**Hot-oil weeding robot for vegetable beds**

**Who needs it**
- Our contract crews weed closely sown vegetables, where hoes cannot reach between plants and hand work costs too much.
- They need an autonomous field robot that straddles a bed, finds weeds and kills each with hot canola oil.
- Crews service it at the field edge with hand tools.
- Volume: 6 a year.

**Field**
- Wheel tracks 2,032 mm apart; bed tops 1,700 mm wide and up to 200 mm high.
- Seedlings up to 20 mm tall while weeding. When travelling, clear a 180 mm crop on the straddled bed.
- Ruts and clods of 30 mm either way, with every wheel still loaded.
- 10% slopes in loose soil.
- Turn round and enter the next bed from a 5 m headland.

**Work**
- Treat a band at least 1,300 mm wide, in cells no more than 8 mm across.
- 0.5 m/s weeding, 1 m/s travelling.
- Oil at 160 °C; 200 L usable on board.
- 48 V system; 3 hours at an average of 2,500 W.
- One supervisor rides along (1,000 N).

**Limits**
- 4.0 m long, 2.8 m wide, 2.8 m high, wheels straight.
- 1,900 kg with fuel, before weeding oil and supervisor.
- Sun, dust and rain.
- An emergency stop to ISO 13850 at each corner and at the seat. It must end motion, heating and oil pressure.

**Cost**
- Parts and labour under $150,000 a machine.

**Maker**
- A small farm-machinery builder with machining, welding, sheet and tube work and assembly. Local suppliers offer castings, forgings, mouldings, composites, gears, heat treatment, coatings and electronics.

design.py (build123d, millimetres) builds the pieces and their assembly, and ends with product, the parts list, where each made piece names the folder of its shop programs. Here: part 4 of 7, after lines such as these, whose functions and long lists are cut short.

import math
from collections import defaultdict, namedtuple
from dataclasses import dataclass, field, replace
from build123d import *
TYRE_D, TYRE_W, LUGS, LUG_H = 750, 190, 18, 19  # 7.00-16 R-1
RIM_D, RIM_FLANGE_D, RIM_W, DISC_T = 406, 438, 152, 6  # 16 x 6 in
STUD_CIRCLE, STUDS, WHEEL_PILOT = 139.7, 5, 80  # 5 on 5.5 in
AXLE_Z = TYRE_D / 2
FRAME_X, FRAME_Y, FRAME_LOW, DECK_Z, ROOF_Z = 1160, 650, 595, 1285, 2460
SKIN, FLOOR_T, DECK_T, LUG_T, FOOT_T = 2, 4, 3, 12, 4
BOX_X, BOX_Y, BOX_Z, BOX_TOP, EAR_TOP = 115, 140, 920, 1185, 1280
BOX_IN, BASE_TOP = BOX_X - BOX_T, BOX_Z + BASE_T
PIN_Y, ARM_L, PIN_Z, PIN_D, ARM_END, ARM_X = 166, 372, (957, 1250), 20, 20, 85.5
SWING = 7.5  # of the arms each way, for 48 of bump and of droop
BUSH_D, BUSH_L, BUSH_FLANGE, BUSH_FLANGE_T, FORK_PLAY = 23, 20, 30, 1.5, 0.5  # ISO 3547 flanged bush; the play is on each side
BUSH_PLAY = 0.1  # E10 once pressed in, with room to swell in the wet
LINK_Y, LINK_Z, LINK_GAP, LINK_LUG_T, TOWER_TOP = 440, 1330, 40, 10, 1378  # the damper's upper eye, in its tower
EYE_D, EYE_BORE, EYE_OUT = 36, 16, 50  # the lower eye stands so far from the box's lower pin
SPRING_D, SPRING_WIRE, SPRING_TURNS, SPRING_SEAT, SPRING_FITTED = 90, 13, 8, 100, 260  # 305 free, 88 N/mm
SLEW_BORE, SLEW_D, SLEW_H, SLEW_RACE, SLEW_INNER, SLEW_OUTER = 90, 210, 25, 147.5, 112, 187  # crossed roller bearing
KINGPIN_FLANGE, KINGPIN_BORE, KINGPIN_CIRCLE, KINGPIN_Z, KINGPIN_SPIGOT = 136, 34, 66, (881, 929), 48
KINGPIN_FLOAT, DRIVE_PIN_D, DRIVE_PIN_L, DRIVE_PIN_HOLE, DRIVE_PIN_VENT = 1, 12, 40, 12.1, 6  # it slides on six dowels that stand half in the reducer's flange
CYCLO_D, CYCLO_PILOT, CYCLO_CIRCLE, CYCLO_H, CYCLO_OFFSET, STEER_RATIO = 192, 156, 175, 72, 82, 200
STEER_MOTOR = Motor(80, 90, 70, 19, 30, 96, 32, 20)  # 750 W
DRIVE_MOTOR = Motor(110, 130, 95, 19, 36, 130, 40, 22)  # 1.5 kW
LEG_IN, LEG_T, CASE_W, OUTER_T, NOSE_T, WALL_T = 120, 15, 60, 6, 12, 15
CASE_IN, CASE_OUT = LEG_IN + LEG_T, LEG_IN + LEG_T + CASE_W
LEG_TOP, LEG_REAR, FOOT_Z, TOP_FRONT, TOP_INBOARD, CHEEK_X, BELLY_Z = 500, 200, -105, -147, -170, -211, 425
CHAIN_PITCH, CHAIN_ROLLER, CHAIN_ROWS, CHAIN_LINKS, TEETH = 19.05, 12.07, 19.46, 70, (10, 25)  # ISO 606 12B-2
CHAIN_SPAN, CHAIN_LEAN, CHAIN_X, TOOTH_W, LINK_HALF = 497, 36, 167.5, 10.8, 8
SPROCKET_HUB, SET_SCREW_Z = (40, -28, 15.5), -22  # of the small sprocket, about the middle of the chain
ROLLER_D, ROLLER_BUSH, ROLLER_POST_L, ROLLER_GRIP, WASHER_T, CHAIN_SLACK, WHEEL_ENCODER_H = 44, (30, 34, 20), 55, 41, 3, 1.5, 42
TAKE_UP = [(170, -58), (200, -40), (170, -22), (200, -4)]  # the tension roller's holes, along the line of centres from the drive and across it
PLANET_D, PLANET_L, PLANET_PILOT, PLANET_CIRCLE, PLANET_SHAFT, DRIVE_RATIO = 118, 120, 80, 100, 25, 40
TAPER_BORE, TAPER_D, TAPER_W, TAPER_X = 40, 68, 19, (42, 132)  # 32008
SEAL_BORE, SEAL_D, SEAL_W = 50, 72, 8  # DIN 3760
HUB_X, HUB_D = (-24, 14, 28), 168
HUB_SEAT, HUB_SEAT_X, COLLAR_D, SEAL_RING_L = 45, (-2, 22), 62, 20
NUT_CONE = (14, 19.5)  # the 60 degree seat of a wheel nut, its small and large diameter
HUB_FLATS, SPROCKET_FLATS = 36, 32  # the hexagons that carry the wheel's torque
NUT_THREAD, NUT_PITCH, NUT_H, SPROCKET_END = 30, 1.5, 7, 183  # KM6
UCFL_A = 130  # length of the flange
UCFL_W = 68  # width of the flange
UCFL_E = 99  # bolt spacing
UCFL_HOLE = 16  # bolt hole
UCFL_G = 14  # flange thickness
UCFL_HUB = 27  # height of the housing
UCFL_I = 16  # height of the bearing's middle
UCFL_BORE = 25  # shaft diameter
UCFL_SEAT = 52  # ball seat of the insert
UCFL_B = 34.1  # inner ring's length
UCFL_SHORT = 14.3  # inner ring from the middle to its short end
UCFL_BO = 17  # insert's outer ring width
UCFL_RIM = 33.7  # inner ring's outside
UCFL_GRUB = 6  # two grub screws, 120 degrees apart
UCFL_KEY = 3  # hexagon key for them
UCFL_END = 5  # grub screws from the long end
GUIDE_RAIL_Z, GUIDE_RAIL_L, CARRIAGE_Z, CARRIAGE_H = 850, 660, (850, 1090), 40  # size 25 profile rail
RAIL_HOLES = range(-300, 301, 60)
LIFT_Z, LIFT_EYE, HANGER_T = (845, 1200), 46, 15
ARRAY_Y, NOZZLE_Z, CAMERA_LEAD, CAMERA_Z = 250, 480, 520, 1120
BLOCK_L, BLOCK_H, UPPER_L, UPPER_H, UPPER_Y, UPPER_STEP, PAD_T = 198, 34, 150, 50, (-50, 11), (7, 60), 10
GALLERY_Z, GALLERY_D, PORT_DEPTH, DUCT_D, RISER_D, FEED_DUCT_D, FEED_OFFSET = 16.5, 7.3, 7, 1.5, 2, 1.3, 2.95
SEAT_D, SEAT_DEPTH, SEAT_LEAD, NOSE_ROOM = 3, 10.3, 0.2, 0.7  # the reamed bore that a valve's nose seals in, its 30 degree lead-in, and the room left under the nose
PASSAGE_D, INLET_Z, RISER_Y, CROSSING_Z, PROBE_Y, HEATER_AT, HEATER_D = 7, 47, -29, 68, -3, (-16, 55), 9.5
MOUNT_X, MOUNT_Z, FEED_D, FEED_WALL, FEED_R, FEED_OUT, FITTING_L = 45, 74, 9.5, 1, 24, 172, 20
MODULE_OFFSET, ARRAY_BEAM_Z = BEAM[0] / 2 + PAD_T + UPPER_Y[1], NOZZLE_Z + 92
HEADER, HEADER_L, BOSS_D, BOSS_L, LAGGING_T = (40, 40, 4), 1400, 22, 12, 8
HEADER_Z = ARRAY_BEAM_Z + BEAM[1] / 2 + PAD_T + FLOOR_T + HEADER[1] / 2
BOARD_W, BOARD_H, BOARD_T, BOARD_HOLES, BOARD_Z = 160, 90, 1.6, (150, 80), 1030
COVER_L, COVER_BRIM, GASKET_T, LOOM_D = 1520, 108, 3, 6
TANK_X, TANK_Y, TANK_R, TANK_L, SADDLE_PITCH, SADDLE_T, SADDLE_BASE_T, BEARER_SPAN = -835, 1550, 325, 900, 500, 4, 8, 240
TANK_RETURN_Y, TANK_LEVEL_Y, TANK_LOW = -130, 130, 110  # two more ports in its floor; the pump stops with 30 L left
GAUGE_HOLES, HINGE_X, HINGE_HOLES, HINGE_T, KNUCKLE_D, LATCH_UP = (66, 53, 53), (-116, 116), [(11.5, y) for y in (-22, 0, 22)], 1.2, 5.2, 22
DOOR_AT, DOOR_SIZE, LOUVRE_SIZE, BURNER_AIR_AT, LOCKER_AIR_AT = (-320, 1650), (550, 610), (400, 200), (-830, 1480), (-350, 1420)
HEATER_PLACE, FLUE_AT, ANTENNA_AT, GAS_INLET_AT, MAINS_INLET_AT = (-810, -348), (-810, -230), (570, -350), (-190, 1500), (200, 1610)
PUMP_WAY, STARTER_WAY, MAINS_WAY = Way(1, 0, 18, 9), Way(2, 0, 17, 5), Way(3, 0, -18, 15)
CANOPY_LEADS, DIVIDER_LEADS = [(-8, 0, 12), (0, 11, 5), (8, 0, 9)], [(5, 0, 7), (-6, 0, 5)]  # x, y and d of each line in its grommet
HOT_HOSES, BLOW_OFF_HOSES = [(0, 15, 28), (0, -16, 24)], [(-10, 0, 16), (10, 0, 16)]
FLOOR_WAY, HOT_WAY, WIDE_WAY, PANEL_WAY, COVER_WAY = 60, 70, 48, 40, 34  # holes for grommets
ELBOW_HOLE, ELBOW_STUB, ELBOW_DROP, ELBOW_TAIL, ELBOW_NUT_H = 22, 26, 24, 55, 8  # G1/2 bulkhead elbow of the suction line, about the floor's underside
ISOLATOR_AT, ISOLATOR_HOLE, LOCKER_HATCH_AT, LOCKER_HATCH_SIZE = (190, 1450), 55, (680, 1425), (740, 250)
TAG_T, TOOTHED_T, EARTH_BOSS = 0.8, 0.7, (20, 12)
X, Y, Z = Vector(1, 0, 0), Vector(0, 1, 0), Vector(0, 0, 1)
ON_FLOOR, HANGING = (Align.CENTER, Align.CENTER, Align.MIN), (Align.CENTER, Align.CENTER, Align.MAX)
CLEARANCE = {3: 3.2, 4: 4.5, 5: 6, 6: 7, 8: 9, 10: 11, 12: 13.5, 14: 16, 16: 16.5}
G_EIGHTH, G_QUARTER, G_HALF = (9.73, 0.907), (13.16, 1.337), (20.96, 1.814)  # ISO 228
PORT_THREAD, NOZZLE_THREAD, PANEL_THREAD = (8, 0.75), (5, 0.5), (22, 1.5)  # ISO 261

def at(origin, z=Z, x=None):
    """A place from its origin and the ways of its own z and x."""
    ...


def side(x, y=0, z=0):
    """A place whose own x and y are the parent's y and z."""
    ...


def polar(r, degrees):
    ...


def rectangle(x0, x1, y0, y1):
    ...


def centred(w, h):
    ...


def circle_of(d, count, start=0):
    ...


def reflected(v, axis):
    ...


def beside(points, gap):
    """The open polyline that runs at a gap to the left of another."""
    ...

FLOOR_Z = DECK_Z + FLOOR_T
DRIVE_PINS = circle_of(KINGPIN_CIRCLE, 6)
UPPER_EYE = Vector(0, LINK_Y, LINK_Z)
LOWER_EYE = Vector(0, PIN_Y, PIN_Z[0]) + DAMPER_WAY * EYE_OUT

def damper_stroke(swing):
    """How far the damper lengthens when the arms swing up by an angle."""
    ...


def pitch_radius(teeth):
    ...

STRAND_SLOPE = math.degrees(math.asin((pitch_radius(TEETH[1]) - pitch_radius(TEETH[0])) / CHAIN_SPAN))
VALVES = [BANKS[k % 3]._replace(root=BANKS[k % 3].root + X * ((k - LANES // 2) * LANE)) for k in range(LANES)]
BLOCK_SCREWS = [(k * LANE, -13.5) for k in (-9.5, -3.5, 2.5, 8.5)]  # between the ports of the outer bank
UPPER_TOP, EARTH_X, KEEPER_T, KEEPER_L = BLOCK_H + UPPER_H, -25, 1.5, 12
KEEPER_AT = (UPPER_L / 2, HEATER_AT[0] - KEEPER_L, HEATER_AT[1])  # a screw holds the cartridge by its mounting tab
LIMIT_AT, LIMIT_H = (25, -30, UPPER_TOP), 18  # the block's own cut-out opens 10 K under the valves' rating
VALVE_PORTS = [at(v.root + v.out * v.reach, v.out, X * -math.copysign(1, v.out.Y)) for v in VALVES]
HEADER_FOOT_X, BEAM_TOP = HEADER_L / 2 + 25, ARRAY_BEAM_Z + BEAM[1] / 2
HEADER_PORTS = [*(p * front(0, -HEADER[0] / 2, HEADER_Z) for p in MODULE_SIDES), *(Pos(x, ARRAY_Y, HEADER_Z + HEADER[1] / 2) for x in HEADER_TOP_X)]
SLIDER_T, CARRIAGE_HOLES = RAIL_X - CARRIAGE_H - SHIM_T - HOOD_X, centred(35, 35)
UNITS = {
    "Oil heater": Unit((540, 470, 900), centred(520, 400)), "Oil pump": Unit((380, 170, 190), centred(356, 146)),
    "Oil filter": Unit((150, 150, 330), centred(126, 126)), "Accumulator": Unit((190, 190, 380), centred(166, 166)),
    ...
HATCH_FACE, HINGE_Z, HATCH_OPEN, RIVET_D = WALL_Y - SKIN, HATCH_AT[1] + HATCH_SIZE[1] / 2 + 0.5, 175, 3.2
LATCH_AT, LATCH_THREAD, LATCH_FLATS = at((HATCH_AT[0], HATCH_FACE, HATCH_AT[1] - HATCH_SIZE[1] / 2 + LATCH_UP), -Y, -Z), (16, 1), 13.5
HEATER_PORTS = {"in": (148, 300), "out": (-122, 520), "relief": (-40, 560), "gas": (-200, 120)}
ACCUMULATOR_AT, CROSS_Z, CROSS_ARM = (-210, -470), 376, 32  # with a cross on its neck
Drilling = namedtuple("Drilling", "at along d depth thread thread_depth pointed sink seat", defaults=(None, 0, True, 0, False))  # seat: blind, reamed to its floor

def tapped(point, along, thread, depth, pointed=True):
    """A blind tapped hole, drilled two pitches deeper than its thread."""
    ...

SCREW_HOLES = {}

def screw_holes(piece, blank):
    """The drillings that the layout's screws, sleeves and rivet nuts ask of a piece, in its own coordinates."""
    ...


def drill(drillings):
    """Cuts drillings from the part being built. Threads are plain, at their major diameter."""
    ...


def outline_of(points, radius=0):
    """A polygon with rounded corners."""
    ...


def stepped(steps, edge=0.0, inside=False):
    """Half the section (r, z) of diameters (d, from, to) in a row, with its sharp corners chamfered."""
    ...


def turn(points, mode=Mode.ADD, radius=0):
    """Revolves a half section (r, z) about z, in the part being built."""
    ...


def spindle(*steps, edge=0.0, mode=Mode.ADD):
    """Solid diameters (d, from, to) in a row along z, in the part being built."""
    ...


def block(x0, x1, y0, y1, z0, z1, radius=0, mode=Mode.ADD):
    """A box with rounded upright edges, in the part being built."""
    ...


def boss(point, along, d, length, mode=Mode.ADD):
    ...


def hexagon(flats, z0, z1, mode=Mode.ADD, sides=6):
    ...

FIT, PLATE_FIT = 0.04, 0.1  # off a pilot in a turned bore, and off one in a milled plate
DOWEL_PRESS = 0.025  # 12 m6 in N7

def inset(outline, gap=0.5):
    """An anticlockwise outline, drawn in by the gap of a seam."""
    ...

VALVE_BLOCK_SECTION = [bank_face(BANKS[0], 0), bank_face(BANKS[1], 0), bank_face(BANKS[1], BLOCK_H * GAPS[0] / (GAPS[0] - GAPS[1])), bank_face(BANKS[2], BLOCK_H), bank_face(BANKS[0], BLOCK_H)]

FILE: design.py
VALVE_BLOCK_DRILLINGS = [
    *(Drilling(Vector(s * BLOCK_L / 2, 0, GALLERY_Z), X * -s, GALLERY_D, BLOCK_L / 2 + 0.5, PORT_THREAD, 7.5) for s in (-1, 1)),
    Drilling(Vector(0, PROBE_Y, BLOCK_H), -Z, PASSAGE_D, BLOCK_H - GALLERY_Z - 1, pointed=False),
    Drilling(Vector(0, PROBE_Y, BLOCK_H), -Z, 12, 1.2, pointed=False),  # seat of the 9 x 1.5 O-ring
    *(Drilling(Vector(x, y, 0), Z, CLEARANCE[4], BLOCK_H + 1) for x, y in BLOCK_SCREWS),
    # each lane: the valve's port and sealing bore, its feed from the gallery, its outlet, the riser and the nozzle's thread
    *(h for v in VALVES for h in (
        tapped(v.root + v.out * v.reach, -v.out, PORT_THREAD, PORT_DEPTH - 1.5, False),
        Drilling(v.root + v.out * v.reach, -v.out, SEAT_D, SEAT_DEPTH, pointed=False, seat=True),
        Drilling(v.root + v.out * v.reach + X.cross(v.out) * math.copysign(FEED_OFFSET, v.out.Y), -v.out, FEED_DUCT_D, round(v.reach - (Z * GALLERY_Z - v.root).dot(v.out) - 1, 1)),
        Drilling(v.root + v.out * v.reach, -v.out, DUCT_D, v.reach),
        Drilling(Vector(v.root.X, v.root.Y, 0), Z, RISER_D, v.root.Z),
        tapped((v.root.X, v.root.Y, 0), Z, NOZZLE_THREAD, 5, False))),
]


def make_valve_block():
    with BuildPart() as part:
        extrude(Plane.YZ * outline_of(VALVE_BLOCK_SECTION), BLOCK_L / 2, both=True)
        drill(VALVE_BLOCK_DRILLINGS)
        with Locations(*(p * Pos(0, 0, -PORT_DEPTH) for p in VALVE_PORTS)):
            Cone(SEAT_D / 2, SEAT_D / 2 + SEAT_LEAD, SEAT_LEAD / math.tan(math.radians(30)), align=HANGING, mode=Mode.SUBTRACT)
    return part.part


HEATER_BLOCK_DRILLINGS = [
    tapped((0, UPPER_Y[0], INLET_Z), Y, G_QUARTER, 11.5, False), Drilling(Vector(0, UPPER_Y[0], INLET_Z), Y, PASSAGE_D, RISER_Y - UPPER_Y[0] + 1),
    tapped((0, RISER_Y, UPPER_TOP), -Z, G_EIGHTH, 8.5, False), Drilling(Vector(0, RISER_Y, UPPER_TOP), -Z, PASSAGE_D - 0.5, UPPER_TOP - INLET_Z),
    tapped((0, UPPER_Y[0], CROSSING_Z), Y, G_EIGHTH, 8.5, False), Drilling(Vector(0, UPPER_Y[0], CROSSING_Z), Y, PASSAGE_D - 1, PROBE_Y - UPPER_Y[0]),
    tapped((0, PROBE_Y, UPPER_TOP), -Z, G_EIGHTH, 8.5, False), Drilling(Vector(0, PROBE_Y, UPPER_TOP), -Z, PASSAGE_D, UPPER_H + 1),
    Drilling(Vector(UPPER_L / 2, *HEATER_AT), -X, HEATER_D, 102),
    tapped(KEEPER_AT, -X, (6, 1), 12), tapped((EARTH_X, HEATER_AT[0], UPPER_TOP), -Z, (6, 1), 13),  # the heater's keeper, the earth screw
    tapped(LIMIT_AT, -Z, (4, 0.7), 7.5),
    *(Drilling(Vector(s * MOUNT_X, UPPER_Y[0], MOUNT_Z), Y, CLEARANCE[8], UPPER_Y[1] - UPPER_Y[0] + 1) for s in (-1, 1)),
    *(tapped((x, y, BLOCK_H), Z, (4, 0.7), 7.5) for x, y in BLOCK_SCREWS),
]


def make_heater_block():
    with BuildPart() as part:
        block(-UPPER_L / 2, UPPER_L / 2, *UPPER_Y, BLOCK_H, UPPER_TOP)
        block(-UPPER_L / 2, UPPER_L / 2, UPPER_STEP[0], UPPER_Y[1], BLOCK_H, UPPER_STEP[1], mode=Mode.SUBTRACT)  # room for the inclined bank
        drill(HEATER_BLOCK_DRILLINGS)
    return part.part


NOZZLE_OUTSIDE, NOZZLE_FLATS, ORIFICE, NOZZLE_BORE_L, NOZZLE_RELIEF = [(NOZZLE_THREAD[0], -4.2, 0), (7, 0, 3)], 6, 0.5, 5.5, (4.2, 1.2)
NOZZLE_EDGE, NOZZLE_SHOULDER = 0.3, 0.8


def make_nozzle():
    with BuildPart() as part:
        spindle(*NOZZLE_OUTSIDE, edge=NOZZLE_EDGE)
        turn(rectangle(NOZZLE_RELIEF[0] / 2, NOZZLE_THREAD[0] / 2, -NOZZLE_RELIEF[1], 0), Mode.SUBTRACT)
        drill([Drilling(Z * NOZZLE_OUTSIDE[0][1], Z, DUCT_D, NOZZLE_BORE_L), Drilling(Z * NOZZLE_OUTSIDE[1][2], -Z, ORIFICE, 2)])
        with Locations((0, NOZZLE_FLATS / 2 + 1, NOZZLE_SHOULDER), (0, -NOZZLE_FLATS / 2 - 1, NOZZLE_SHOULDER)):
            Box(8, 2, 3, align=ON_FLOOR, mode=Mode.SUBTRACT)
    return part.part


FEED_PATH = [(-HEADER[0] / 2 - BOSS_L - FITTING_L, 0), (-FEED_OUT, 0), (-FEED_OUT, NOZZLE_Z + INLET_Z - HEADER_Z), (UPPER_Y[0] - MODULE_OFFSET - FITTING_L, NOZZLE_Z + INLET_Z - HEADER_Z)]


def make_feed_tube():
    with BuildPart() as part:
        with BuildLine():
            FilletPolyline(*FEED_PATH, radius=FEED_R)
        with BuildSketch(Plane.YZ.offset(FEED_PATH[0][0])):
            Circle(FEED_D / 2)
            Circle(FEED_D / 2 - FEED_WALL, mode=Mode.SUBTRACT)
        sweep()
    return part.part


def make_valve_driver_board():
    with BuildPart() as part:
        Box(BOARD_W, BOARD_H, BOARD_T, align=ON_FLOOR)
        with Locations(*centred(*BOARD_HOLES)):
            Hole(CLEARANCE[3] / 2)
    return part.part


# ================================================================ bought: drives and bearings
def motor_stator(piece, m):
    """Flange face on z = 0, the shaft toward -z."""
    half = m.flange / 2
    with BuildPart() as part:
        block(-half, half, -half, half, 0, m.body, 4)
        with Locations(*((x, y, 10) for x, y in centred(m.flange, m.flange))):
            Cylinder(half * 2 ** 0.5 - m.circle / 2 + 9, m.body, align=ON_FLOOR, mode=Mode.SUBTRACT)  # flutes for the screws
        spindle((m.pilot - FIT, -3, 0))
        spindle((m.shaft + 0.1, -3, 18), (half + 11, 18, m.body - 12), (12.1, m.body - 12, m.body), mode=Mode.SUBTRACT)
        drill(screw_holes(piece, part.part))
    return part.part


def motor_rotor(m):
    with BuildPart() as part:
        spindle((m.shaft, -m.reach, 18.1), (m.flange / 2 + 10, 18.1, m.body - 12.1), (12, m.body - 12.1, m.body + m.brake + 8), edge=0.5)
        block(0, m.shaft / 2 + 2.5, -3, 3, -m.reach + 2, -8)  # DIN 6885 key
    return part.part


def motor_brake(m):
    with BuildPart() as part:
        spindle((m.flange - 8, m.body, m.body + m.brake), edge=1)
        spindle((12.2, m.body, m.body + m.brake), mode=Mode.SUBTRACT)
    return part.part


def motor_encoder(m):
    z = m.body + m.brake
    with BuildPart() as part:
        spindle((m.flange - 22, z, z + m.encoder), edge=2)
        spindle((12.4, z, z + 10), mode=Mode.SUBTRACT)
    return part.part


def input_shaft(m, length, pinion):
    """A reducer's keyed input sleeve with its pinion, below the motor's flange face."""
    with BuildPart() as part:
        spindle((pinion, -length, -m.reach - 4), (34, -m.reach - 4, -6))
        spindle((m.shaft, -m.reach - 1, -6), mode=Mode.SUBTRACT)
        block(0, m.shaft / 2 + 2.8, -3, 3, -m.reach, -6, mode=Mode.SUBTRACT)
    return part.part


def make_steering_motor_stator():
    return motor_stator("Steering motor stator", STEER_MOTOR)


def make_steering_motor_rotor():
    return motor_rotor(STEER_MOTOR)


def make_steering_motor_brake():
    return motor_brake(STEER_MOTOR)


def make_steering_motor_encoder():
    return motor_encoder(STEER_MOTOR)


def make_drive_motor_stator():
    return motor_stator("Drive motor stator", DRIVE_MOTOR)


def make_drive_motor_rotor():
    return motor_rotor(DRIVE_MOTOR)


def make_drive_motor_brake():
    return motor_brake(DRIVE_MOTOR)


def make_drive_motor_encoder():
    return motor_encoder(DRIVE_MOTOR)


def make_steering_reducer_case():
    with BuildPart() as part:
        spindle((CYCLO_PILOT - PLATE_FIT, -8, 0), (CYCLO_D, 0, 14), (CYCLO_PILOT, 14, CYCLO_H), edge=0.8)
        block(-42, 42, 0, CYCLO_OFFSET + 42, 14, CYCLO_H, 6)  # the input stage under the motor
        spindle((110.1, -8, 8), (128.2, 8, 52), (40.2, 52, CYCLO_H), mode=Mode.SUBTRACT)
        with Locations((0, CYCLO_OFFSET, CYCLO_H)):
            for d, top, depth in ((STEER_MOTOR.pilot, 0, 4), (34.1, 0, 40), (36.4, STEER_MOTOR.reach + 3.9, 18)):
                boss((0, 0, -top), -Z, d, depth, Mode.SUBTRACT)
        drill(screw_holes("Steering reducer case", part.part))
    return part.part


def make_steering_reducer_output():
    low = KINGPIN_Z[1] + KINGPIN_FLOAT - BASE_TOP
    with BuildPart() as part:
        spindle((110, low, 8.1), (128, 8.1, 51.9), (40, 51.9, CYCLO_H + 26))
        spindle((KINGPIN_SPIGOT, low, low + 5), (KINGPIN_BORE, low + 5, CYCLO_H + 26), edge=0.8, mode=Mode.SUBTRACT)
        drill(Drilling(Vector(*p, low), Z, DRIVE_PIN_D - DOWEL_PRESS, DRIVE_PIN_L / 2) for p in DRIVE_PINS)
    return part.part


def make_steering_reducer_input():
    with BuildPart() as part:
        with Locations((0, CYCLO_OFFSET, CYCLO_H)):
            add(input_shaft(STEER_MOTOR, 50, 35.6))
    return part.part


def make_steering_encoder():
    with BuildPart() as part:
        spindle((76, 0, 22), edge=1)
        block(-52, 52, -8, 8, 0, 4, 4)
        spindle((48.2, 0, 22), mode=Mode.SUBTRACT)
        drill(screw_holes("Steering encoder", part.part))
    return part.part


def make_steering_encoder_hub():
    with BuildPart() as part:
        turn(rectangle(20 - FIT / 4, 24, 1, 25))
    return part.part


def make_slewing_bearing_outer_ring():
    r = SLEW_RACE / 2 + 0.05
    with BuildPart() as part:
        turn([(r, 0), (SLEW_D / 2, 0), (SLEW_D / 2, SLEW_H), (r, SLEW_H), (r, SLEW_H / 2 + 6), (r + 6, SLEW_H / 2), (r, SLEW_H / 2 - 6)])
        with Locations((0, 0, SLEW_H)), PolarLocations(SLEW_OUTER / 2, 12, 15):
            CounterBoreHole(4.5, 7, 9)
    return part.part


def make_slewing_bearing_inner_ring():
    r = SLEW_RACE / 2
    with BuildPart() as part:
        turn([(r, 0), (r, SLEW_H / 2 - 6), (r + 6, SLEW_H / 2), (r, SLEW_H / 2 + 6), (r, SLEW_H), *stepped([(SLEW_BORE, 0, SLEW_H)], 1, True)[::-1]])
        drill(screw_holes("Slewing bearing inner ring", part.part))
    return part.part


def make_dust_ring():
    with BuildPart() as part:
        bore = SLEW_D / 2 - 2.2  # it is stretched over the bearing
        track = BOX_Z - AXLE_Z - LEG_TOP - LEG_T  # its lip, bent back by 4, runs on the top plate between the ribs' screws and the leg's
        turn([(bore, 2), (118, 2), (118, track), (115, track), (113, 20), (bore, 20)])
    return part.part


def make_drive_reducer_case():
    half = DRIVE_MOTOR.flange / 2
    with BuildPart() as part:
        spindle((PLANET_D, -PLANET_L + 20, 0), (PLANET_PILOT - PLATE_FIT, 0, 5), edge=0.8)
        block(-half, half, -half, half, -PLANET_L, -PLANET_L + 20, 4)
        spindle((DRIVE_MOTOR.pilot, -PLANET_L, -PLANET_L + 4), (34.1, -PLANET_L + 4, -79.9), (90.2, -79.9, -26), (PLANET_SHAFT + 0.1, -26, 5), mode=Mode.SUBTRACT)
        drill(screw_holes("Drive reducer case", part.part))
    return part.part


def make_drive_reducer_output():
    with BuildPart() as part:
        spindle((90, -79.8, -26.1), (PLANET_SHAFT, -26.1, CASE_OUT + NOSE_T + 36 - LEG_IN), edge=0.8)
        spindle((17, -79.8, -58), mode=Mode.SUBTRACT)
        block(0, PLANET_SHAFT / 2 + 3, -4, 4, 21, 61)  # DIN 6885 key 8 x 7 x 40
    return part.part


def make_drive_reducer_input():
    with BuildPart() as part:
        with Locations(at((0, 0, -PLANET_L), -Z)):
            add(input_shaft(DRIVE_MOTOR, 60, 16))
    return part.part


def chain_pins():
    """The pins of the chain, from the small sprocket at the origin round the large one on +x, and back over the roller."""
    (r1, r2), slope, half = map(pitch_radius, TEETH), STRAND_SLOPE, CHAIN_LINKS // 2
    wraps = TEETH[0] * (90 - slope) / 360, TEETH[1] * (90 + slope) / 360  # pitches on half of each sprocket
    leave, meet = Vector(polar(r1, 90 + slope)), Vector(polar(r2, 90 + slope)) + X * CHAIN_SPAN
    knee = Vector(TAKE_UP[0][0], -TAKE_UP[0][1] - ROLLER_D / 2 - LINK_HALF - CHAIN_SLACK)

    def one_side(*strand):
        run = Wire.make_polygon(strand, close=False)
        return [Vector(polar(r1, 180 - 360 * k / TEETH[0])) if k <= wraps[0] else
                Vector(polar(r2, 360 * (half - k) / TEETH[1])) + X * CHAIN_SPAN if half - k <= wraps[1] else
                run @ ((k - wraps[0]) / (half - sum(wraps))) for k in range(half + 1)]

    return one_side(leave, meet) + [reflected(p, Y) for p in one_side(leave, knee, meet)[-2:0:-1]]

def sprocket(teeth, bore, hub_d, hub):
    """Two rows of teeth about z = 0, a gap on +x."""
    r, seat = pitch_radius(teeth), CHAIN_ROLLER / 2 + 0.06
    with BuildPart() as part:
        with BuildSketch(*(Plane.XY.offset((s * CHAIN_ROWS - TOOTH_W) / 2) for s in (-1, 1))):
            Circle(r + 4)
            with PolarLocations(r, teeth):
                Circle(seat, mode=Mode.SUBTRACT)
                Polygon((-2.6, -5.5), (6, -9.4), (6, 9.4), (-2.6, 5.5), align=None, mode=Mode.SUBTRACT)
        extrude(amount=TOOTH_W)
        spindle((hub_d, *hub))
        spindle((bore, *hub), edge=0.8, mode=Mode.SUBTRACT)
    return part.part


def make_drive_sprocket():
    d, *hub = SPROCKET_HUB
    with BuildPart() as part:
        add(sprocket(TEETH[0], PLANET_SHAFT, d, hub))
        block(0, PLANET_SHAFT / 2 + 3.3, -4, 4, *hub, mode=Mode.SUBTRACT)  # DIN 6885 keyway
        boss((0, 0, SET_SCREW_Z), -X, 6, d / 2 + 1, Mode.SUBTRACT)
    return part.part


def make_wheel_sprocket():
    hub = TAPER_X[1] + SEAL_RING_L - CHAIN_X, SPROCKET_END - CHAIN_X
    with BuildPart() as part:
        add(sprocket(TEETH[1], SPROCKET_FLATS + 0.5, 54, hub))
        hexagon(SPROCKET_FLATS, *hub, Mode.SUBTRACT)
    return part.part


def make_drive_chain():
    pins, inside, plates = [(p.X, p.Y) for p in chain_pins()][::-1], 11.8, 3.8
    with BuildPart() as part:
        with BuildSketch():  # the link plates of each side as one band
            add(outline_of(inset(pins, -LINK_HALF)))
            add(outline_of(inset(pins, LINK_HALF)), mode=Mode.SUBTRACT)
        extrude(amount=(CHAIN_ROWS + inside) / 2 + plates, both=True)
        with Locations(*((0, 0, s * CHAIN_ROWS / 2) for s in (-1, 1))):
            Box(4 * CHAIN_SPAN, CHAIN_SPAN, inside, mode=Mode.SUBTRACT)
        with Locations(*pins):
            Cylinder(CHAIN_ROLLER / 2, CHAIN_ROWS + inside)
    return part.part


def make_taper_bearing_cup():
    with BuildPart() as part:
        turn([(28.2, 0), (TAPER_D / 2 - 1, 0), (TAPER_D / 2, 1), (TAPER_D / 2, 14.5), (31.8, 14.5)])
    return part.part


def make_taper_bearing_cone():
    with BuildPart() as part:
        turn([(TAPER_BORE / 2, 0), (28.15, 0), (31.75, 14.5), (26.5, 16), (26.5, TAPER_W), (TAPER_BORE / 2 + 1, TAPER_W), (TAPER_BORE / 2, TAPER_W - 1)])
    return part.part


def make_shaft_seal():
    with BuildPart() as part:
        turn([(SEAL_BORE / 2, 0), (SEAL_D / 2, 0), (SEAL_D / 2, SEAL_W), (34, SEAL_W), (34, 2), (28, 2), (28, 7), (SEAL_BORE / 2, 7)])
    return part.part


def make_roller_bush():
    bore, d, length = ROLLER_BUSH
    return plain_ring(bore + FIT, d + FIT, length)


def make_seal_ring():
    with BuildPart() as part:
        spindle((SEAL_BORE, 0, SEAL_RING_L), edge=1)
        Hole(TAPER_BORE / 2)
    return part.part


def make_grease_nipple():
    with BuildPart() as part:
        spindle((6, -5, 0), (4.5, 0, 7), (6.5, 7, 10.5), edge=0.6)
        hexagon(7, 0, 3)
    return part.part


def make_case_spacer():
    with BuildPart() as part:
        Cylinder(5.9, CASE_W, align=ON_FLOOR)
        chamfer(part.edges().filter_by(GeomType.CIRCLE), 0.8)  # turned ends, which cut the hexagon's corners
        with BuildSketch():
            RegularPolygon(5, 6, major_radius=False, rotation=30)
        extrude(amount=CASE_W, mode=Mode.INTERSECT)
        spindle((6, CASE_W - 12, CASE_W), mode=Mode.SUBTRACT)
        spindle((6, -10, -1.5), (4.7, -1.5, 0))  # the stud and its undercut
        chamfer(part.edges().group_by(Axis.Z)[0], 0.6)
    return part.part


def make_axle_nut():
    with BuildPart() as part:
        turn([(NUT_THREAD / 2, 0), (22.5, 0), (22.5, NUT_H - 2), (19, NUT_H), (NUT_THREAD / 2, NUT_H)])
        with PolarLocations(22.5, 4):
            Box(4, 5, 3 * NUT_H, mode=Mode.SUBTRACT)
    return part.part


def make_flange_bearing_housing():
    with BuildPart() as housing:
        with BuildSketch():
            Circle(UCFL_W / 2)
            with Locations((-UCFL_E / 2, 0), (UCFL_E / 2, 0)):
                Circle((UCFL_A - UCFL_E) / 2)
            make_hull()
        extrude(amount=UCFL_G)
        fillet(housing.edges().group_by(Axis.Z)[-1], 1.5)
        with Locations((0, 0, UCFL_G)):
            Cone(UCFL_W / 2 - 2, 0.46 * UCFL_W, UCFL_HUB - UCFL_G, align=ON_FLOOR)
        with Locations(Pos(0, 0, (UCFL_G + UCFL_HUB) / 2 + 1) * Rot(0, 0, -50) * Rot(0, 90, 0)):  # the grease nipple
            Cylinder(3.5, UCFL_W / 2 + 4, align=ON_FLOOR)
            Cylinder(2.2, UCFL_W / 2 + 8, align=ON_FLOOR)
        with Locations((0, 0, UCFL_I)):
            Sphere(UCFL_SEAT / 2 + 0.05, mode=Mode.SUBTRACT)  # the insert swivels in this seat
        with Locations((0, 0, UCFL_I / 2)):
            Box(UCFL_SEAT + 0.1, UCFL_BO + 0.6, UCFL_I, mode=Mode.SUBTRACT)  # the insert goes in here, turned on edge
        Cylinder(0.43 * UCFL_W, 0.7 * UCFL_G, mode=Mode.SUBTRACT)  # the back is hollow
        with Locations((-UCFL_E / 2, 0), (UCFL_E / 2, 0)):
            Cylinder(UCFL_HOLE / 2, 3 * UCFL_G, mode=Mode.SUBTRACT)
    return housing.part


def make_flange_bearing_outer_ring():
    with BuildPart() as ring:
        Sphere(UCFL_SEAT / 2)
        Cylinder(UCFL_SEAT, UCFL_BO, mode=Mode.INTERSECT)
        Cylinder(UCFL_RIM / 2 + 0.05, UCFL_BO, mode=Mode.SUBTRACT)
        with Locations((0, 0, -UCFL_BO / 2), (0, 0, UCFL_BO / 2)):
            Cylinder(0.2 * UCFL_RIM + 0.3 * UCFL_SEAT, 2.4, mode=Mode.SUBTRACT)  # the seals lie a little deep
    return Pos(0, 0, UCFL_I) * ring.part


def make_flange_bearing_inner_ring():
    with BuildPart() as ring:
        Cylinder(UCFL_RIM / 2, UCFL_B, align=ON_FLOOR)
        chamfer(ring.edges().filter_by(GeomType.CIRCLE), 0.6)
        Cylinder(UCFL_BORE / 2, 3 * UCFL_B, mode=Mode.SUBTRACT)
        for turn in (-100, 20):
            side = Pos(0, 0, UCFL_B - UCFL_END) * Rot(0, 0, turn) * Pos(UCFL_RIM / 2, 0, 0) * Rot(0, 90, 0)
            with Locations(side):
                Cylinder(UCFL_GRUB / 2, 1.6, mode=Mode.SUBTRACT)  # a grub screw, just under the surface
            with BuildSketch(Plane(side)):
                RegularPolygon(UCFL_KEY / math.sqrt(3), 6)
            extrude(amount=-3, mode=Mode.SUBTRACT)
    return Pos(0, 0, UCFL_I - UCFL_SHORT) * ring.part


def make_wheel_encoder():
    with BuildPart() as part:
        block(-42, 42, -42, 42, 0, WHEEL_ENCODER_H, 5)
        spindle((26, 0, 26), mode=Mode.SUBTRACT)  # the ring runs on the axle alone, with an air gap of 1
        for x, y in circle_of(64, 2):
            boss((x, y, 34), Z, 9, 8, Mode.SUBTRACT)
        drill(screw_holes("Wheel encoder", part.part))
    return part.part


def make_wheel_encoder_hub():
    with BuildPart() as part:
        turn(rectangle(6, 12, 2, 24))
    return part.part


def make_wheel_rim():
    r, lip, w, face = RIM_D / 2, RIM_FLANGE_D / 2, RIM_W / 2, HUB_X[1]
    well = [(lip, -w - 9), (lip - 3, -w), (r, -w), (r, -44), (r - 22, -32), (r - 22, 32), (r, 44), (r, w), (lip - 3, w), (lip, w + 9)]
    disc = [(WHEEL_PILOT / 2, face), (92, face), (110, face - 14), (130, face - 14), (150, face - 2), (r - 24, face - 2)]
    with BuildPart() as part:
        turn([*well, *beside(well, 4)[::-1]], radius=1.5)
        turn([*disc, *beside(disc, -DISC_T)[::-1]])
        with Locations(at((0, 0, face - DISC_T), -Z)), PolarLocations(STUD_CIRCLE / 2, STUDS):
            CounterSinkHole(NUT_CONE[0] / 2, NUT_CONE[1] / 2, DISC_T, 60)
        with PolarLocations(163, 2, CHAIN_LEAN):
            Cylinder(7, 40, mode=Mode.SUBTRACT)
        boss((24 - r, 0, -20), (1, 0, -1), 9, 38)  # valve
    return part.part


def make_tyre():
    r, seat, w, bead = TYRE_D / 2, RIM_D / 2 - 1, TYRE_W / 2, RIM_W / 2  # the wired bead is 2 tight on its seat
    root, lip = r - LUG_H, RIM_FLANGE_D / 2
    with BuildPart(mode=Mode.PRIVATE) as lug:
        turn([(r, -20), (r, 25), (r - 4, 62), (r - 11, w), (root - 30, w), (root - 52, w - 7), (root - 15, w - 21), (root - 7, 20), (root - 7, -20)])  # the tread's envelope
        extrude(Plane.XZ * outline_of([(20, -12), (-14, -14), (-54, 46), (-78, w + 2), (-42, w + 2), (-20, 50)]), r + 5, mode=Mode.INTERSECT)
    with BuildPart() as part:
        with BuildSketch(Plane.XZ):  # the carcass
            with BuildLine():
                for t in (0, 12):
                    Polyline((root - 10 - t, t - 79), (root - t, -30), (root - t, 30), (root - 10 - t, 79 - t))
                    for s in (-1, 1):
                        ThreePointArc((lip, s * (bead - t)), (276, s * (w - 1 - t)), (root - 10 - t, s * (79 - t)))
                for s in (-1, 1):
                    Polyline((lip, s * (bead - 12)), (seat, s * (bead - 12)), (seat, s * bead), (lip, s * bead))
            make_face()
        revolve(axis=Axis.Z)
        sides = [lug.part, lug.part.mirror(Plane.XY)]
        add([sides[k % 2].mirror(Plane.XY).rotate(Axis.Z, 180 * k / LUGS) for k in range(2 * LUGS)])
    return part.part


DAMPER_L, PISTON, PISTON_D, DAMPER_ROD_D = (UPPER_EYE - LOWER_EYE).length, (170, 190), 40, 16


def damper_eye(z):
    with Locations(side(0, 0, z)):
        Cylinder(EYE_D / 2, LINK_GAP - 2 * FORK_PLAY)
        Cylinder(EYE_BORE / 2 + FIT / 2, LINK_GAP, mode=Mode.SUBTRACT)


def make_damper_body():
    low, high = PISTON[0] + damper_stroke(SWING), PISTON[1] + damper_stroke(-SWING)
    with BuildPart() as part:  # the bump and droop stops are inside it
        spindle((28, 10, 36), (50, 36, SPRING_SEAT - 12), (SPRING_D + 2, SPRING_SEAT - 12, SPRING_SEAT), (50, SPRING_SEAT, 270), edge=1)
        spindle((PISTON_D + 0.1, low, high), (DAMPER_ROD_D + 0.1, high, 270), mode=Mode.SUBTRACT)
        damper_eye(0)
    return part.part


def make_damper_rod():
    seat = SPRING_SEAT + SPRING_FITTED
    with BuildPart() as part:
        spindle((PISTON_D, *PISTON), (DAMPER_ROD_D, PISTON[1], seat), (SPRING_D + 2, seat, seat + 8), (28, seat + 8, DAMPER_L - 10), edge=1)
        damper_eye(DAMPER_L)
    return part.part


def make_suspension_spring():
    rise = SPRING_FITTED - SPRING_WIRE
    with BuildPart() as part:  # without its closed and ground ends
        with BuildLine():
            coil = Helix(rise / SPRING_TURNS, rise, (SPRING_D - SPRING_WIRE) / 2, (0, 0, SPRING_SEAT + SPRING_WIRE / 2))
        with BuildSketch(Plane(coil @ 0, z_dir=coil % 0)):
            Circle(SPRING_WIRE / 2)
        sweep(is_frenet=True)
    return part.part


def make_pivot_bush():
    with BuildPart() as part:
        spindle((BUSH_D + FIT, -BUSH_L, 0), (BUSH_FLANGE, 0, BUSH_FLANGE_T), edge=0.5)
        spindle((PIN_D + BUSH_PLAY, -BUSH_L, BUSH_FLANGE_T), edge=0.5, mode=Mode.SUBTRACT)
    return part.part


def bail(place, length, width, wire):
    """A ring that hangs along a place's x from its origin, in the part being built."""
    with BuildSketch(Plane(place)) as ring:
        with Locations((length / 2 - wire, 0)):
            RectangleRounded(length, width, width / 2 - 4)
            RectangleRounded(length - 2 * wire, width - 2 * wire, width / 2 - 4 - wire, mode=Mode.SUBTRACT)
    extrude(ring.sketch, wire / 2, both=True)


def make_hoist_ring():
    with BuildPart() as part:
        spindle((16, -36, 0), (44, 0, 10), (30, 10, 30), edge=0.8)
        hexagon(24, 30, 40)
        bail(Pos(-4, 0, 20), 80, 66, 11)
    return part.part


def make_lashing_ring():
    with BuildPart() as part:
        block(-36, 36, -20, 20, 0, FOOT_T, 8)
        block(-12, 4, -12, 12, FOOT_T, 20, 4)
        bail(Pos(0, 0, 13) * Rot(0, -50, 0), 76, 56, 8)
        drill(screw_holes("Lashing ring", part.part))
    return part.part


def make_stop_button():
    with BuildPart() as part:
        spindle((20, -36, -14), (PANEL_THREAD[0], -14, 0), (29, 0, 5), (18, 5, 11), (30, 11, 22), edge=1.5)
    return part.part


def make_bulkhead_plug():
    with BuildPart() as part:
        spindle((PANEL_THREAD[0], -18, 0), (32, 0, 6), (26, 6, 18), edge=1)
        block(-15, 15, -17, 17, 18, 42, 5)
    return part.part


def make_signal_plug():
    with BuildPart() as part:
        spindle((PANEL_THREAD[0], -14, 0), (27, 0, 4), (20, 4, 24), edge=1)
    return part.part


def make_plug_cap():
    with BuildPart() as part:
        spindle((30, 0, 12), edge=1.5)
        spindle((26, 0, 9), mode=Mode.SUBTRACT)
        block(-4, 4, 13, 21, 0, 8)
        boss((0, 21, 4), -Y, 2, 6, Mode.SUBTRACT)
    return part.part


def make_panel_nut():
    with BuildPart() as part:
        hexagon(28, 0, 6, sides=8)
        Hole(PANEL_THREAD[0] / 2)
    return part.part


def grommet(hole, t, *ways):
    lip = 2
    with BuildPart() as part:
        spindle((hole + 4 * lip, -t - lip, -t), (hole, -t, 0), (hole + 4 * lip, 0, lip), edge=0.3 * lip)
        for x, y, d in ways:
            with Locations((x, y)):
                Hole(d / 2)
    return part.part


def make_floor_grommet():
    return grommet(FLOOR_WAY, FLOOR_T, (0, 0, 52))


def make_hot_grommet():
    return grommet(HOT_WAY, FLOOR_T, (0, 0, 62))


def make_deck_grommet():
    return grommet(PANEL_WAY, DECK_T, (0, 0, 32))


def make_panel_grommet():
    return grommet(PANEL_WAY, SKIN, (0, 0, 32))


def make_cover_grommet():
    return grommet(COVER_WAY, SKIN, (0, 0, LOOM_D))


def make_mains_grommet():
    return grommet(PANEL_WAY, SKIN, (0, 0, MAINS_WAY.d))


def make_lead_grommet():
    return grommet(PANEL_WAY, SKIN, *CANOPY_LEADS)


def make_divider_grommet():
    return grommet(PANEL_WAY, SKIN, *DIVIDER_LEADS)


def make_blow_off_grommet():
    return grommet(WIDE_WAY, SKIN, *BLOW_OFF_HOSES)


def make_hose_grommet():
    return grommet(HOT_WAY, SKIN, *((x, y, d + 1) for x, y, d in HOT_HOSES))  # the hoses slide in it


def make_brush_grommet():
    return grommet(WIDE_WAY, SKIN, (0, 0, 38))  # without its bristles


def make_cable_gland():
    with BuildPart() as part:
        spindle((12, -6, 0), (15, 0, 18), edge=1)
        hexagon(16, 0, 5)
        Hole(2.6)
    return part.part


# ================================================================ bought: lift and spray array
def make_guide_rail():
    with BuildPart() as part:
        extrude(Plane.YZ * outline_of([(-11.5, 0), (11.5, 0), (11.5, 9), (8.5, 12), (11.5, 16), (11.5, 22), (-11.5, 22), (-11.5, 16), (-8.5, 12), (-11.5, 9)]), GUIDE_RAIL_L / 2, both=True)
        with Locations(*((x, 0, 22) for x in RAIL_HOLES)):
            CounterBoreHole(3.5, 5.5, 9)
    return part.part


def guide_carriage(piece, z):
    x = z - GUIDE_RAIL_Z
    with BuildPart() as part:
        block(x - 42, x + 42, -24, 24, 5.5, CARRIAGE_H, 2)
        extrude(Plane.YZ.offset(x) * outline_of([(-11.55, 0), (11.55, 0), (11.55, 9), (8.55, 12), (11.55, 16), (11.55, 22.05), (-11.55, 22.05), (-11.55, 16), (-8.55, 12), (-11.55, 9)]), 42, both=True, mode=Mode.SUBTRACT)
        SCREW_HOLES[piece] = [tapped((x + dx, dy, CARRIAGE_H), -Z, (6, 1), 8) for dx, dy in CARRIAGE_HOLES]
        drill(SCREW_HOLES[piece])
    return part.part


def make_lower_guide_carriage():
    return guide_carriage("Lower guide carriage", CARRIAGE_Z[0])


def make_upper_guide_carriage():
    return guide_carriage("Upper guide carriage", CARRIAGE_Z[1])


def make_lift_actuator():
    with BuildPart() as part:
        Cylinder(14, LIFT_EYE)
        block(-72, 22, -62, -10, -20, 20, 8)
        boss((0, -60, 0), -Y, 38, 275)
        boss((-48, -60, 0), -Y, 38, 105)  # motor
        boss((0, -24, 0), -Y, 22.1, 315, Mode.SUBTRACT)
        Hole(5.05)
    return part.part


def make_lift_actuator_rod():
    eye = LIFT_Z[0] - LIFT_Z[1]
    with BuildPart() as part:
        boss((0, eye, 0), Y, 22, -eye - 24)
        with Locations((0, eye)):
            Cylinder(14, LIFT_EYE)
            Hole(5.05)
    return part.part


def make_solenoid_valve():
    """Only its hexagon seats. One O-ring under it seals the port; another, round the nose, parts the feed from the outlet."""
    tip, nose_ring = NOSE_ROOM - SEAT_DEPTH, -8.5
    with BuildPart() as part:  # its two O-rings are drawn as part of it, squeezed
        spindle((SEAT_D - FIT, tip, -6), (4, -6, -4.3), (PORT_THREAD[0], -4.3, 0), (6, 0, 27))  # nose, inlet cage, thread, stem
        hexagon(12, 0, 3)
        turn(rectangle(1.03, SEAT_D / 2, nose_ring - 0.45, nose_ring + 0.45), Mode.SUBTRACT)
        turn(rectangle(0.9, SEAT_D / 2, nose_ring - 0.33, nose_ring + 0.33))  # 2 x 0.6
        turn(rectangle(4.2, 5.6, 0, 0.75), Mode.SUBTRACT)
        turn(rectangle(4.35, 5.45, 0, 0.9))  # 8.5 x 1
    return part.part


def make_valve_coil():
    with BuildPart() as part:
        block(-9.2, 9.2, -9.5, 9.5, 3, 21)
        block(-4, 4, 9.5, 12, 14, 20)  # terminals
        hexagon(12, 21, 25, sides=8)  # its nut, which turns by itself
        Hole(3)
    return part.part


def make_gallery_plug():
    with BuildPart() as part:
        spindle((PORT_THREAD[0], -6, 0), (11, 0, 2))
        hexagon(4, -2, 2, Mode.SUBTRACT)
    return part.part


def make_passage_plug():
    with BuildPart() as part:
        spindle((G_EIGHTH[0], -7, 1.5))
        hexagon(5, -2.5, 1.5, Mode.SUBTRACT)
    return part.part


def make_temperature_probe():
    with BuildPart() as part:
        spindle((4, -62, -7), (G_EIGHTH[0], -7, 0), (3, 0, 22))
        hexagon(16, 0, 10)
    return part.part


def make_cartridge_heater():
    with BuildPart() as part:
        spindle((HEATER_D - FIT, -100, 0), (6, 0, 6))
        with BuildSketch():
            with Locations((-KEEPER_L / 2, 0)):
                SlotCenterToCenter(KEEPER_L, 13)
            with Locations((-KEEPER_L, 0)):
                Circle(CLEARANCE[6] / 2, mode=Mode.SUBTRACT)
        extrude(amount=KEEPER_T)
    return part.part


def make_limit_thermostat():
    with BuildPart() as part:
        spindle((4, -6, 0), (15, 0, LIMIT_H - 4), (4, LIMIT_H - 4, LIMIT_H))  # stud, body, reset button
        hexagon(17, 0, 5)
    return part.part


def make_block_seal():
    with BuildPart() as part:
        Torus(5.25, 0.75)
    return part.part


def make_tube_fitting():
    with BuildPart() as part:
        spindle((G_QUARTER[0], -9, 0), (14, 0, 16))
        hexagon(19, 0, 6)
        hexagon(17, 16, 31)
        spindle((PASSAGE_D, -9, FITTING_L), (FEED_D, FITTING_L, 31), mode=Mode.SUBTRACT)
    return part.part


def make_header_lagging():
    half, r = HEADER_FOOT_X - 57, HEADER[0] / 2
    with BuildPart() as part:
        with BuildSketch(Plane.YZ):
            RectangleRounded(2 * (r + LAGGING_T), 2 * (r + LAGGING_T), HEADER[2] + 1 + LAGGING_T)
            RectangleRounded(2 * r, 2 * r, HEADER[2] + 1, mode=Mode.SUBTRACT)
        extrude(amount=half, both=True)
        for port in (Plane(Pos(0, -ARRAY_Y, -HEADER_Z) * p) for p in HEADER_PORTS):
            boss(port.origin, port.z_dir, BOSS_D + 6, LAGGING_T, Mode.SUBTRACT)
    return part.part


def make_module_pad():
    return plain_ring(8.5, 24, PAD_T)


def make_earth_tag():
    with BuildPart() as part:
        spindle((12, 0, TAG_T))
        block(0, 11, -1.7, 1.7, 0, TAG_T)
        boss((10, 0, 2.1), X, 4, 6)
        Hole(3.2)
    return part.part


def make_pressure_sensor():
    with BuildPart() as part:
        spindle((G_QUARTER[0], -9, 0), (12, 0, 35), (22, 35, 80))
        hexagon(19, 0, 8)
    return part.part


def make_return_valve():
    with BuildPart() as part:
        spindle((G_QUARTER[0], -9, 0), (14, 0, 56))
        hexagon(19, 0, 42)
        Hole(PASSAGE_D / 2)
    return part.part


def make_camera():
    with BuildPart() as part:
        block(-30, 30, -30, 30, -35, 35, 4)
        spindle((44, -85, -35), edge=1)
        boss((0, -30, 0), -Y, 16, 13)  # socket
        spindle((36, -85, -82), mode=Mode.SUBTRACT)
        drill(screw_holes("Camera", part.part))
    return part.part


def make_bed_lamp():
    with BuildPart() as part:
        extrude(Plane.YZ * outline_of([(-20, 0), (20, 0), (20, 24), (10, 36), (-10, 36), (-20, 24)]), 750, both=True)
        drill(screw_holes("Bed lamp", part.part))
    return part.part


def make_board_standoff():
    with BuildPart() as part:
        turn(rectangle(1.5, 2.1, 0, 10))
    return part.part


def make_clinch_nut_m5():
    with BuildPart() as part:
        spindle((6.4, -0.9, 0), (8.7, 0, 2))
        Hole(2.5)
    return part.part


# ================================================================ bought: plant and electrics
def foot_plate(piece):
    """Starts the part being built with a unit's foot plate, and gives its half sizes and height."""
    (w, d, h), feet, *_ = UNITS[piece]
    block(-w / 2, w / 2, -d / 2, d / 2, 0, FOOT_T, 4)
    with Locations(*feet):
        Cylinder(CLEARANCE[6] / 2, 3 * FOOT_T, mode=Mode.SUBTRACT)
    return w / 2, d / 2, h


def sockets_of(piece):
    """A row along one edge of the lid, and what it has no room for along the other."""
    (w, d, h), _, count, _ = UNITS[piece]
    row = min(count, (w - 40) // 18)
    return [((k % row - (row - 1) / 2) * (w - 40) / row, (0.325 if k >= row else -0.325) * d, h) for k in range(count)]


def enclosure(piece):
    """A boxed unit between two mounting flanges, with cooling fins and keyed sockets on its lid."""
    with BuildPart() as part:
        w, d, h = foot_plate(piece)
        sockets, fins = UNITS[piece][2:]
        top = h - 10 if sockets else h
        block(18 - w, w - 18, -d, d, FOOT_T, top, 6)
        if fins:
            with Locations((0, d * 0.3, top)), GridLocations((2 * w - 50) / (fins - 1), 1, fins, 1):
                Box(3, d * 1.2, 10, align=ON_FLOOR)
        if sockets:
            with Locations(*sockets_of(piece)):
                Box(17, 16, 10, align=HANGING)
    return part.part


def make_oil_heater():
    with BuildPart() as part:
        w, d, h = foot_plate("Oil heater")
        block(20 - w, w - 20, -d, d, FOOT_T, h, 8)
        block(17 - w, 20 - w, -d + 40, d - 90, 30, 420)  # burner door
        block(5 - w, 17 - w, d - 130, d - 112, 330, 400)  # its latch
        flue = (FLUE_AT[0] - HEATER_PLACE[0], FLUE_AT[1] - HEATER_PLACE[1], h)
        boss(flue, Z, 100, ROOF_Z + 12 - FLOOR_Z - h)
        boss(flue, Z, 96, ROOF_Z + 12 - FLOOR_Z - h, Mode.SUBTRACT)
        for y, z in HEATER_PORTS.values():
            boss((w - 20, y, z), X, 32, 14)
        drill(screw_holes("Oil heater", part.part))
    return part.part


def make_suction_elbow():
    with BuildPart() as part:
        spindle((G_HALF[0], -ELBOW_STUB, 0), (22, 0, ELBOW_DROP + 12), edge=1)
        hexagon(27, 0, ELBOW_NUT_H)
        boss((0, 0, ELBOW_DROP), X, 16, ELBOW_TAIL)  # hose tail
        boss((0, 0, ELBOW_DROP), X, 12, ELBOW_TAIL, Mode.SUBTRACT)
        spindle((14, -ELBOW_STUB, ELBOW_DROP + 8), mode=Mode.SUBTRACT)
    return part.part


def make_suction_elbow_nut():
    with BuildPart() as part:
        hexagon(27, 0, ELBOW_NUT_H)
        Hole(G_HALF[0] / 2)
    return part.part


def make_oil_pump():
    with BuildPart() as part:
        foot_plate("Oil pump")
        block(-120, 40, -45, 45, FOOT_T, 50)
        boss((-150, 0, 95), X, 130, 210)
        boss((60, 0, 95), X, 70, 40)
        block(100, 160, -45, 45, 50, 150, 10)
        boss((130, 0, 150), Z, 26, 20)  # outlet
        boss((130, -45, 100), -Y, 30, 12)  # inlet
        boss((160, 20, 100), X, 26, 12)  # return, into the suction side
    return part.part


def make_oil_filter():
    with BuildPart() as part:
        h = foot_plate("Oil filter")[2]
        spindle((100, FOOT_T, h - 60), (124, h - 60, h), edge=3)
        boss((0, 0, h), Z, 26, 14)  # inlet
        boss((0, 0, h - 30), Y, 26, 76)  # outlet
    return part.part


def make_accumulator():
    with BuildPart() as part:
        h = foot_plate("Accumulator")[2]
        spindle((160, 50, h - 20), edge=35)
        spindle((70, FOOT_T, 60), (26, 60, h + 14))
        boss((-CROSS_ARM, 0, CROSS_Z), X, 22, 2 * CROSS_ARM)  # to the header, and to the dump valve
        drill(screw_holes("Accumulator", part.part))
    return part.part


def make_flow_switch():
    with BuildPart() as part:
        spindle((G_HALF[0], -12, 0), (22, 0, 80))
        hexagon(27, 0, 66)
        boss((0, 0, 40), Y, 24, 55)  # the switch's head
        Hole(5)
    return part.part


def make_relief_valve():
    with BuildPart() as part:
        spindle((G_HALF[0], -12, 0), (26, 0, 14), (36, 14, 55), (28, 55, 100))
        hexagon(30, 0, 12)
        boss((0, 0, 35), Y, 26, 36)  # outlet
    return part.part


def make_dump_valve():
    with BuildPart() as part:
        spindle((G_QUARTER[0], -9, 0), (16, 0, 56))
        block(-12, 12, -12, 12, 0, 46, 2)
        boss((0, 0, 28), -X, 20, 20)
        boss((-16, 0, 28), -X, 30, 34)  # coil
        Hole(2.5)
    return part.part


def make_buffer_vessel():
    """It stands full of cold oil: hot oil comes in at the top, and pushes cold oil ahead of it into the plastic tank."""
    with BuildPart() as part:
        h = foot_plate("Buffer vessel")[2]
        spindle((160, FOOT_T, h), edge=12)
        for x in (-30, 30):
            boss((x, 0, h), Z, 26, 14)
        boss((0, 0, 50), Y, 26, 94)
    return part.part


def make_battery():
    return enclosure("Battery")


def make_charger():
    return enclosure("Charger")


def make_vision_computer():
    return enclosure("Vision computer")


def make_motor_controller():
    return enclosure("Motor controller")


def make_power_converter():
    return enclosure("Power converter")


def make_battery_isolator():
    with BuildPart() as part:
        add(enclosure("Battery isolator"))
        spindle((ISOLATOR_HOLE - 2, -10, 0))  # the knob, outside the locker
        block(-24, 24, -6, 6, -28, -10, 4)
    return part.part


def make_safety_relay():
    return enclosure("Safety relay")


def make_main_contactor():
    return enclosure("Main contactor")


def make_stop_contactor():
    return enclosure("Stop contactor")


def make_timing_controller():
    return enclosure("Timing controller")


def make_heater_controller():
    return enclosure("Heater controller")


def make_pump_control_box():
    with BuildPart() as part:
        add(enclosure("Pump control box"))
        block(-122, 122, -90, -85, 16, 328)  # door
        boss((-60, -90, 170), -Y, 28, 14)
    return part.part


def make_junction_box():
    return enclosure("Junction box")


def make_fuse_box():
    return enclosure("Fuse box")


def make_vent_hood():
    with BuildPart() as part:
        w, d, h = foot_plate("Vent hood")
        extrude(Plane.XZ * outline_of([(18 - w, FOOT_T), (w - 18, FOOT_T), (w - 85, h), (18 - w, h)]), d, both=True)
        spindle((190, 0, 120), mode=Mode.SUBTRACT)
    return part.part


def make_radio_case():
    with BuildPart() as part:
        w, d, h = foot_plate("Radio case")
        block(26 - w, w - 26, 8 - d, d - 8, FOOT_T, h - 32, 14)
        block(18 - w, w - 18, -d, d, h - 32, h, 18)  # lid
        block(-28, 28, -d - 6, -d + 8, h - 52, h - 4, 2)  # latch
    return part.part


def gauge(hole):
    dial = hole + 3
    with BuildPart() as part:  # without the clamp behind the panel
        spindle((hole - 0.1, -30, 0), (dial + 12, 0, 10), edge=1.5)
        spindle((dial, 6, 10), mode=Mode.SUBTRACT)
        extrude(Plane.XY.offset(6) * outline_of([(-3, -4), (3, -4), (14, 20)]), 1.5)
        with Locations((0, 0, 6)), PolarLocations(dial / 2 - 4, 7, -45, 315):
            Box(5, 1.2, 1, mode=Mode.SUBTRACT)
    return part.part


def make_panel_gauge():
    return gauge(GAUGE_HOLES[1])


def make_large_gauge():
    return gauge(GAUGE_HOLES[0])


def hinge_leaf(s, knuckles):
    """It lies on z = 0, on side s of its pin along y. The leaf with the outer knuckles carries the pin."""
    r = KNUCKLE_D / 2
    with BuildPart() as part:
        block(*sorted((s * (r + 0.2), s * 20)), -30, 30, 0, HINGE_T)
        for y in knuckles:
            block(*sorted((0, s * (r + 0.2))), y - 5.9, y + 5.9, 0, HINGE_T)
            boss((0, y - 5.9, r), Y, KNUCKLE_D, 11.8)
        boss((0, -29.9, r), Y, 2.8 if s < 0 else 2.86, 59.8, Mode.ADD if s < 0 else Mode.SUBTRACT)
        with Locations(*((s * x, y) for x, y in HINGE_HOLES)):
            Hole(1.95)
    return part.part


def make_hinge_fixed_leaf():
    return hinge_leaf(-1, (-24, 0, 24))


def make_hinge_moving_leaf():
    return hinge_leaf(1, (-12, 12))


def blind_rivet(stack):
    """Drawn set; the stub of the mandrel is left out."""
    r, head, rim, crown, bulb, bore, end = RIVET_D / 2, 3.35, 0.45, 1.3, 2.3, 1, -stack - RIVET_D
    with BuildPart() as part:
        with BuildSketch(Plane.XZ):
            with BuildLine():
                Polyline((head, rim), (head, 0), (r, 0), (r, -stack))
                Spline((r, -stack), (bulb, -stack - 0.8 * r), (1.08 * r, end), tangents=((1, 0), (-0.2, -1)))  # swollen by the mandrel
                Polyline((1.08 * r, end), (bore, end), (bore, crown))
                ThreePointArc((bore, crown), (0.64 * head, rim + 0.72 * (crown - rim)), (head, rim))
            make_face()
        revolve(axis=Axis.Z)
    return part.part


def make_short_rivet():
    return blind_rivet(HINGE_T + SKIN)


def make_long_rivet():
    return blind_rivet(HINGE_T + 2 * SKIN)


def make_latch_barrel():
    with BuildPart() as part:
        spindle((LATCH_THREAD[0], -10, 0))
        Box(LATCH_THREAD[0], LATCH_FLATS, 20, mode=Mode.INTERSECT)
        spindle((19, 0, 2), edge=0.5)
        Hole(5.05)
    return part.part

def make_latch_knob():
    with BuildPart() as part:
        spindle((10, -10.2, 2.1), (15, 2.1, 4))
        block(-13, 13, -2, 2, 4, 16, 1.5)
        block(-3, 3, -3, 3, -12.2, -10.2)
    return part.part


def make_latch_nut():
    with BuildPart() as part:
        hexagon(19, -SKIN - 2.5, -SKIN)
        Hole(LATCH_THREAD[0] / 2)
    return part.part


def make_latch_cam():
    crank = [(-6.5, -10.2), (13, -10.2), (17, -2 * SKIN), (30, -2 * SKIN)]
    with BuildPart() as part:
        extrude(Plane.XZ * outline_of([*crank, *beside(crank, -2)[::-1]]), 6.5, both=True)
        chamfer(part.faces().sort_by(Axis.Z)[-1].edges().filter_by(Axis.X), 1)  # lead-in
        block(-3, 3, -3, 3, -12.2, -10.2, mode=Mode.SUBTRACT)
        hexagon(10, -15.5, -12.2)  # its screw
    return part.part


def make_louvre_vent():
    (w, h), rows = LOUVRE_SIZE, range(-60, 61, 30)
    with BuildPart() as part:
        block(-w / 2, w / 2, -h / 2, h / 2, 0, SKIN, 6)
        for y in rows:
            extrude(Plane.YZ * outline_of([(y + 14, SKIN), (y - 12, 20), (y - 12, SKIN)]), w / 2 - 25, both=True)
            extrude(Plane.YZ * outline_of([(y + 11, 0), (y + 11, SKIN), (y - 12, 18), (y - 12, SKIN), (y - 9, SKIN), (y - 9, 0)]), w / 2 - 27, both=True, mode=Mode.SUBTRACT)
        drill(screw_holes("Louvre vent", part.part))
    return part.part


def make_flue_cowl():
    with BuildPart() as part:
        turn([(50.3, 0), (112, 0), (112, SKIN), (52, SKIN), (52, 18), (50.3, 18)])
        turn([(0, 54), (85, 42), (85, 43.5), (0, 55.5)])
        with Locations((0, 0, SKIN)), PolarLocations(52.5, 3):
            Box(2, 14, 45.5, align=ON_FLOOR)
        drill(screw_holes("Flue cowl", part.part))
    return part.part


def make_sight_port():
    with BuildPart() as part:  # without the clamp behind the panel
        spindle((52.9, -16, 0), (70, 0, 4), edge=1)
        spindle((48, -12, 4), mode=Mode.SUBTRACT)
    return part.part


def make_oil_tank():
    with BuildPart() as part:
        for r, end, mode in ((TANK_R, TANK_L / 2, Mode.ADD), (TANK_R - 6, TANK_L / 2 - 6, Mode.SUBTRACT)):
            with BuildSketch() as half:
                with BuildLine():
                    Line((0, -end), (0, end))
                    Line((r, 70 - end), (r, end - 70))
                    for s in (-1, 1):
                        TangentArc((0, s * end), (r, s * (end - 70)), tangent=(1, 0))
                make_face()
                fillet(half.vertices().group_by(Axis.X)[-1], r - 265)
            revolve(axis=Axis.Y, mode=mode)
            if mode == Mode.ADD:
                boss((0, 0, TANK_R - 40), Z, 200, 62)  # neck
        boss((0, 0, -TANK_R - 8), Z, 60, 20)  # outlet, G1
        boss((0, 0, -TANK_R - 8), Z, 33.25, 20, Mode.SUBTRACT)
        for y in (TANK_RETURN_Y, TANK_LEVEL_Y):  # G1/2
            boss((0, y, -TANK_R - 8), Z, 44, 20)
            boss((0, y, -TANK_R - 8), Z, G_HALF[0], 20, Mode.SUBTRACT)
        boss((0, 0, TANK_R - 40), Z, 150, 62, Mode.SUBTRACT)
    return part.part


def make_tank_lid():
    with BuildPart() as part:
        spindle((150, TANK_R + 5, TANK_R + 22), (176, TANK_R + 22, TANK_R + 58), (50, TANK_R + 58, TANK_R + 78), edge=4)
        with Locations((0, 0, TANK_R + 58)), PolarLocations(55, 4):
            Box(50, 12, 14, align=ON_FLOOR)
    return part.part


def make_tank_valve():
    with BuildPart() as part:
        spindle((33.25, -16, 0), (44, 0, 40), (60, 40, 110), (28, 110, 140), edge=2)
        block(-8, 8, 28, 44, 45, 130, 3)
        spindle((20, -16, 140), mode=Mode.SUBTRACT)
    return part.part


def make_tank_check_valve():
    with BuildPart() as part:
        spindle((G_HALF[0], -14, 0), (18, 0, 56))
        hexagon(27, 0, 42)
        Hole(5)
    return part.part


def make_level_switch():
    with BuildPart() as part:
        spindle((17, -TANK_LOW - 24, -TANK_LOW), (8, -TANK_LOW, -14), (G_HALF[0], -14, 0), (12, 0, 22))  # float, stem, thread, gland
        hexagon(27, 0, 10)
    return part.part
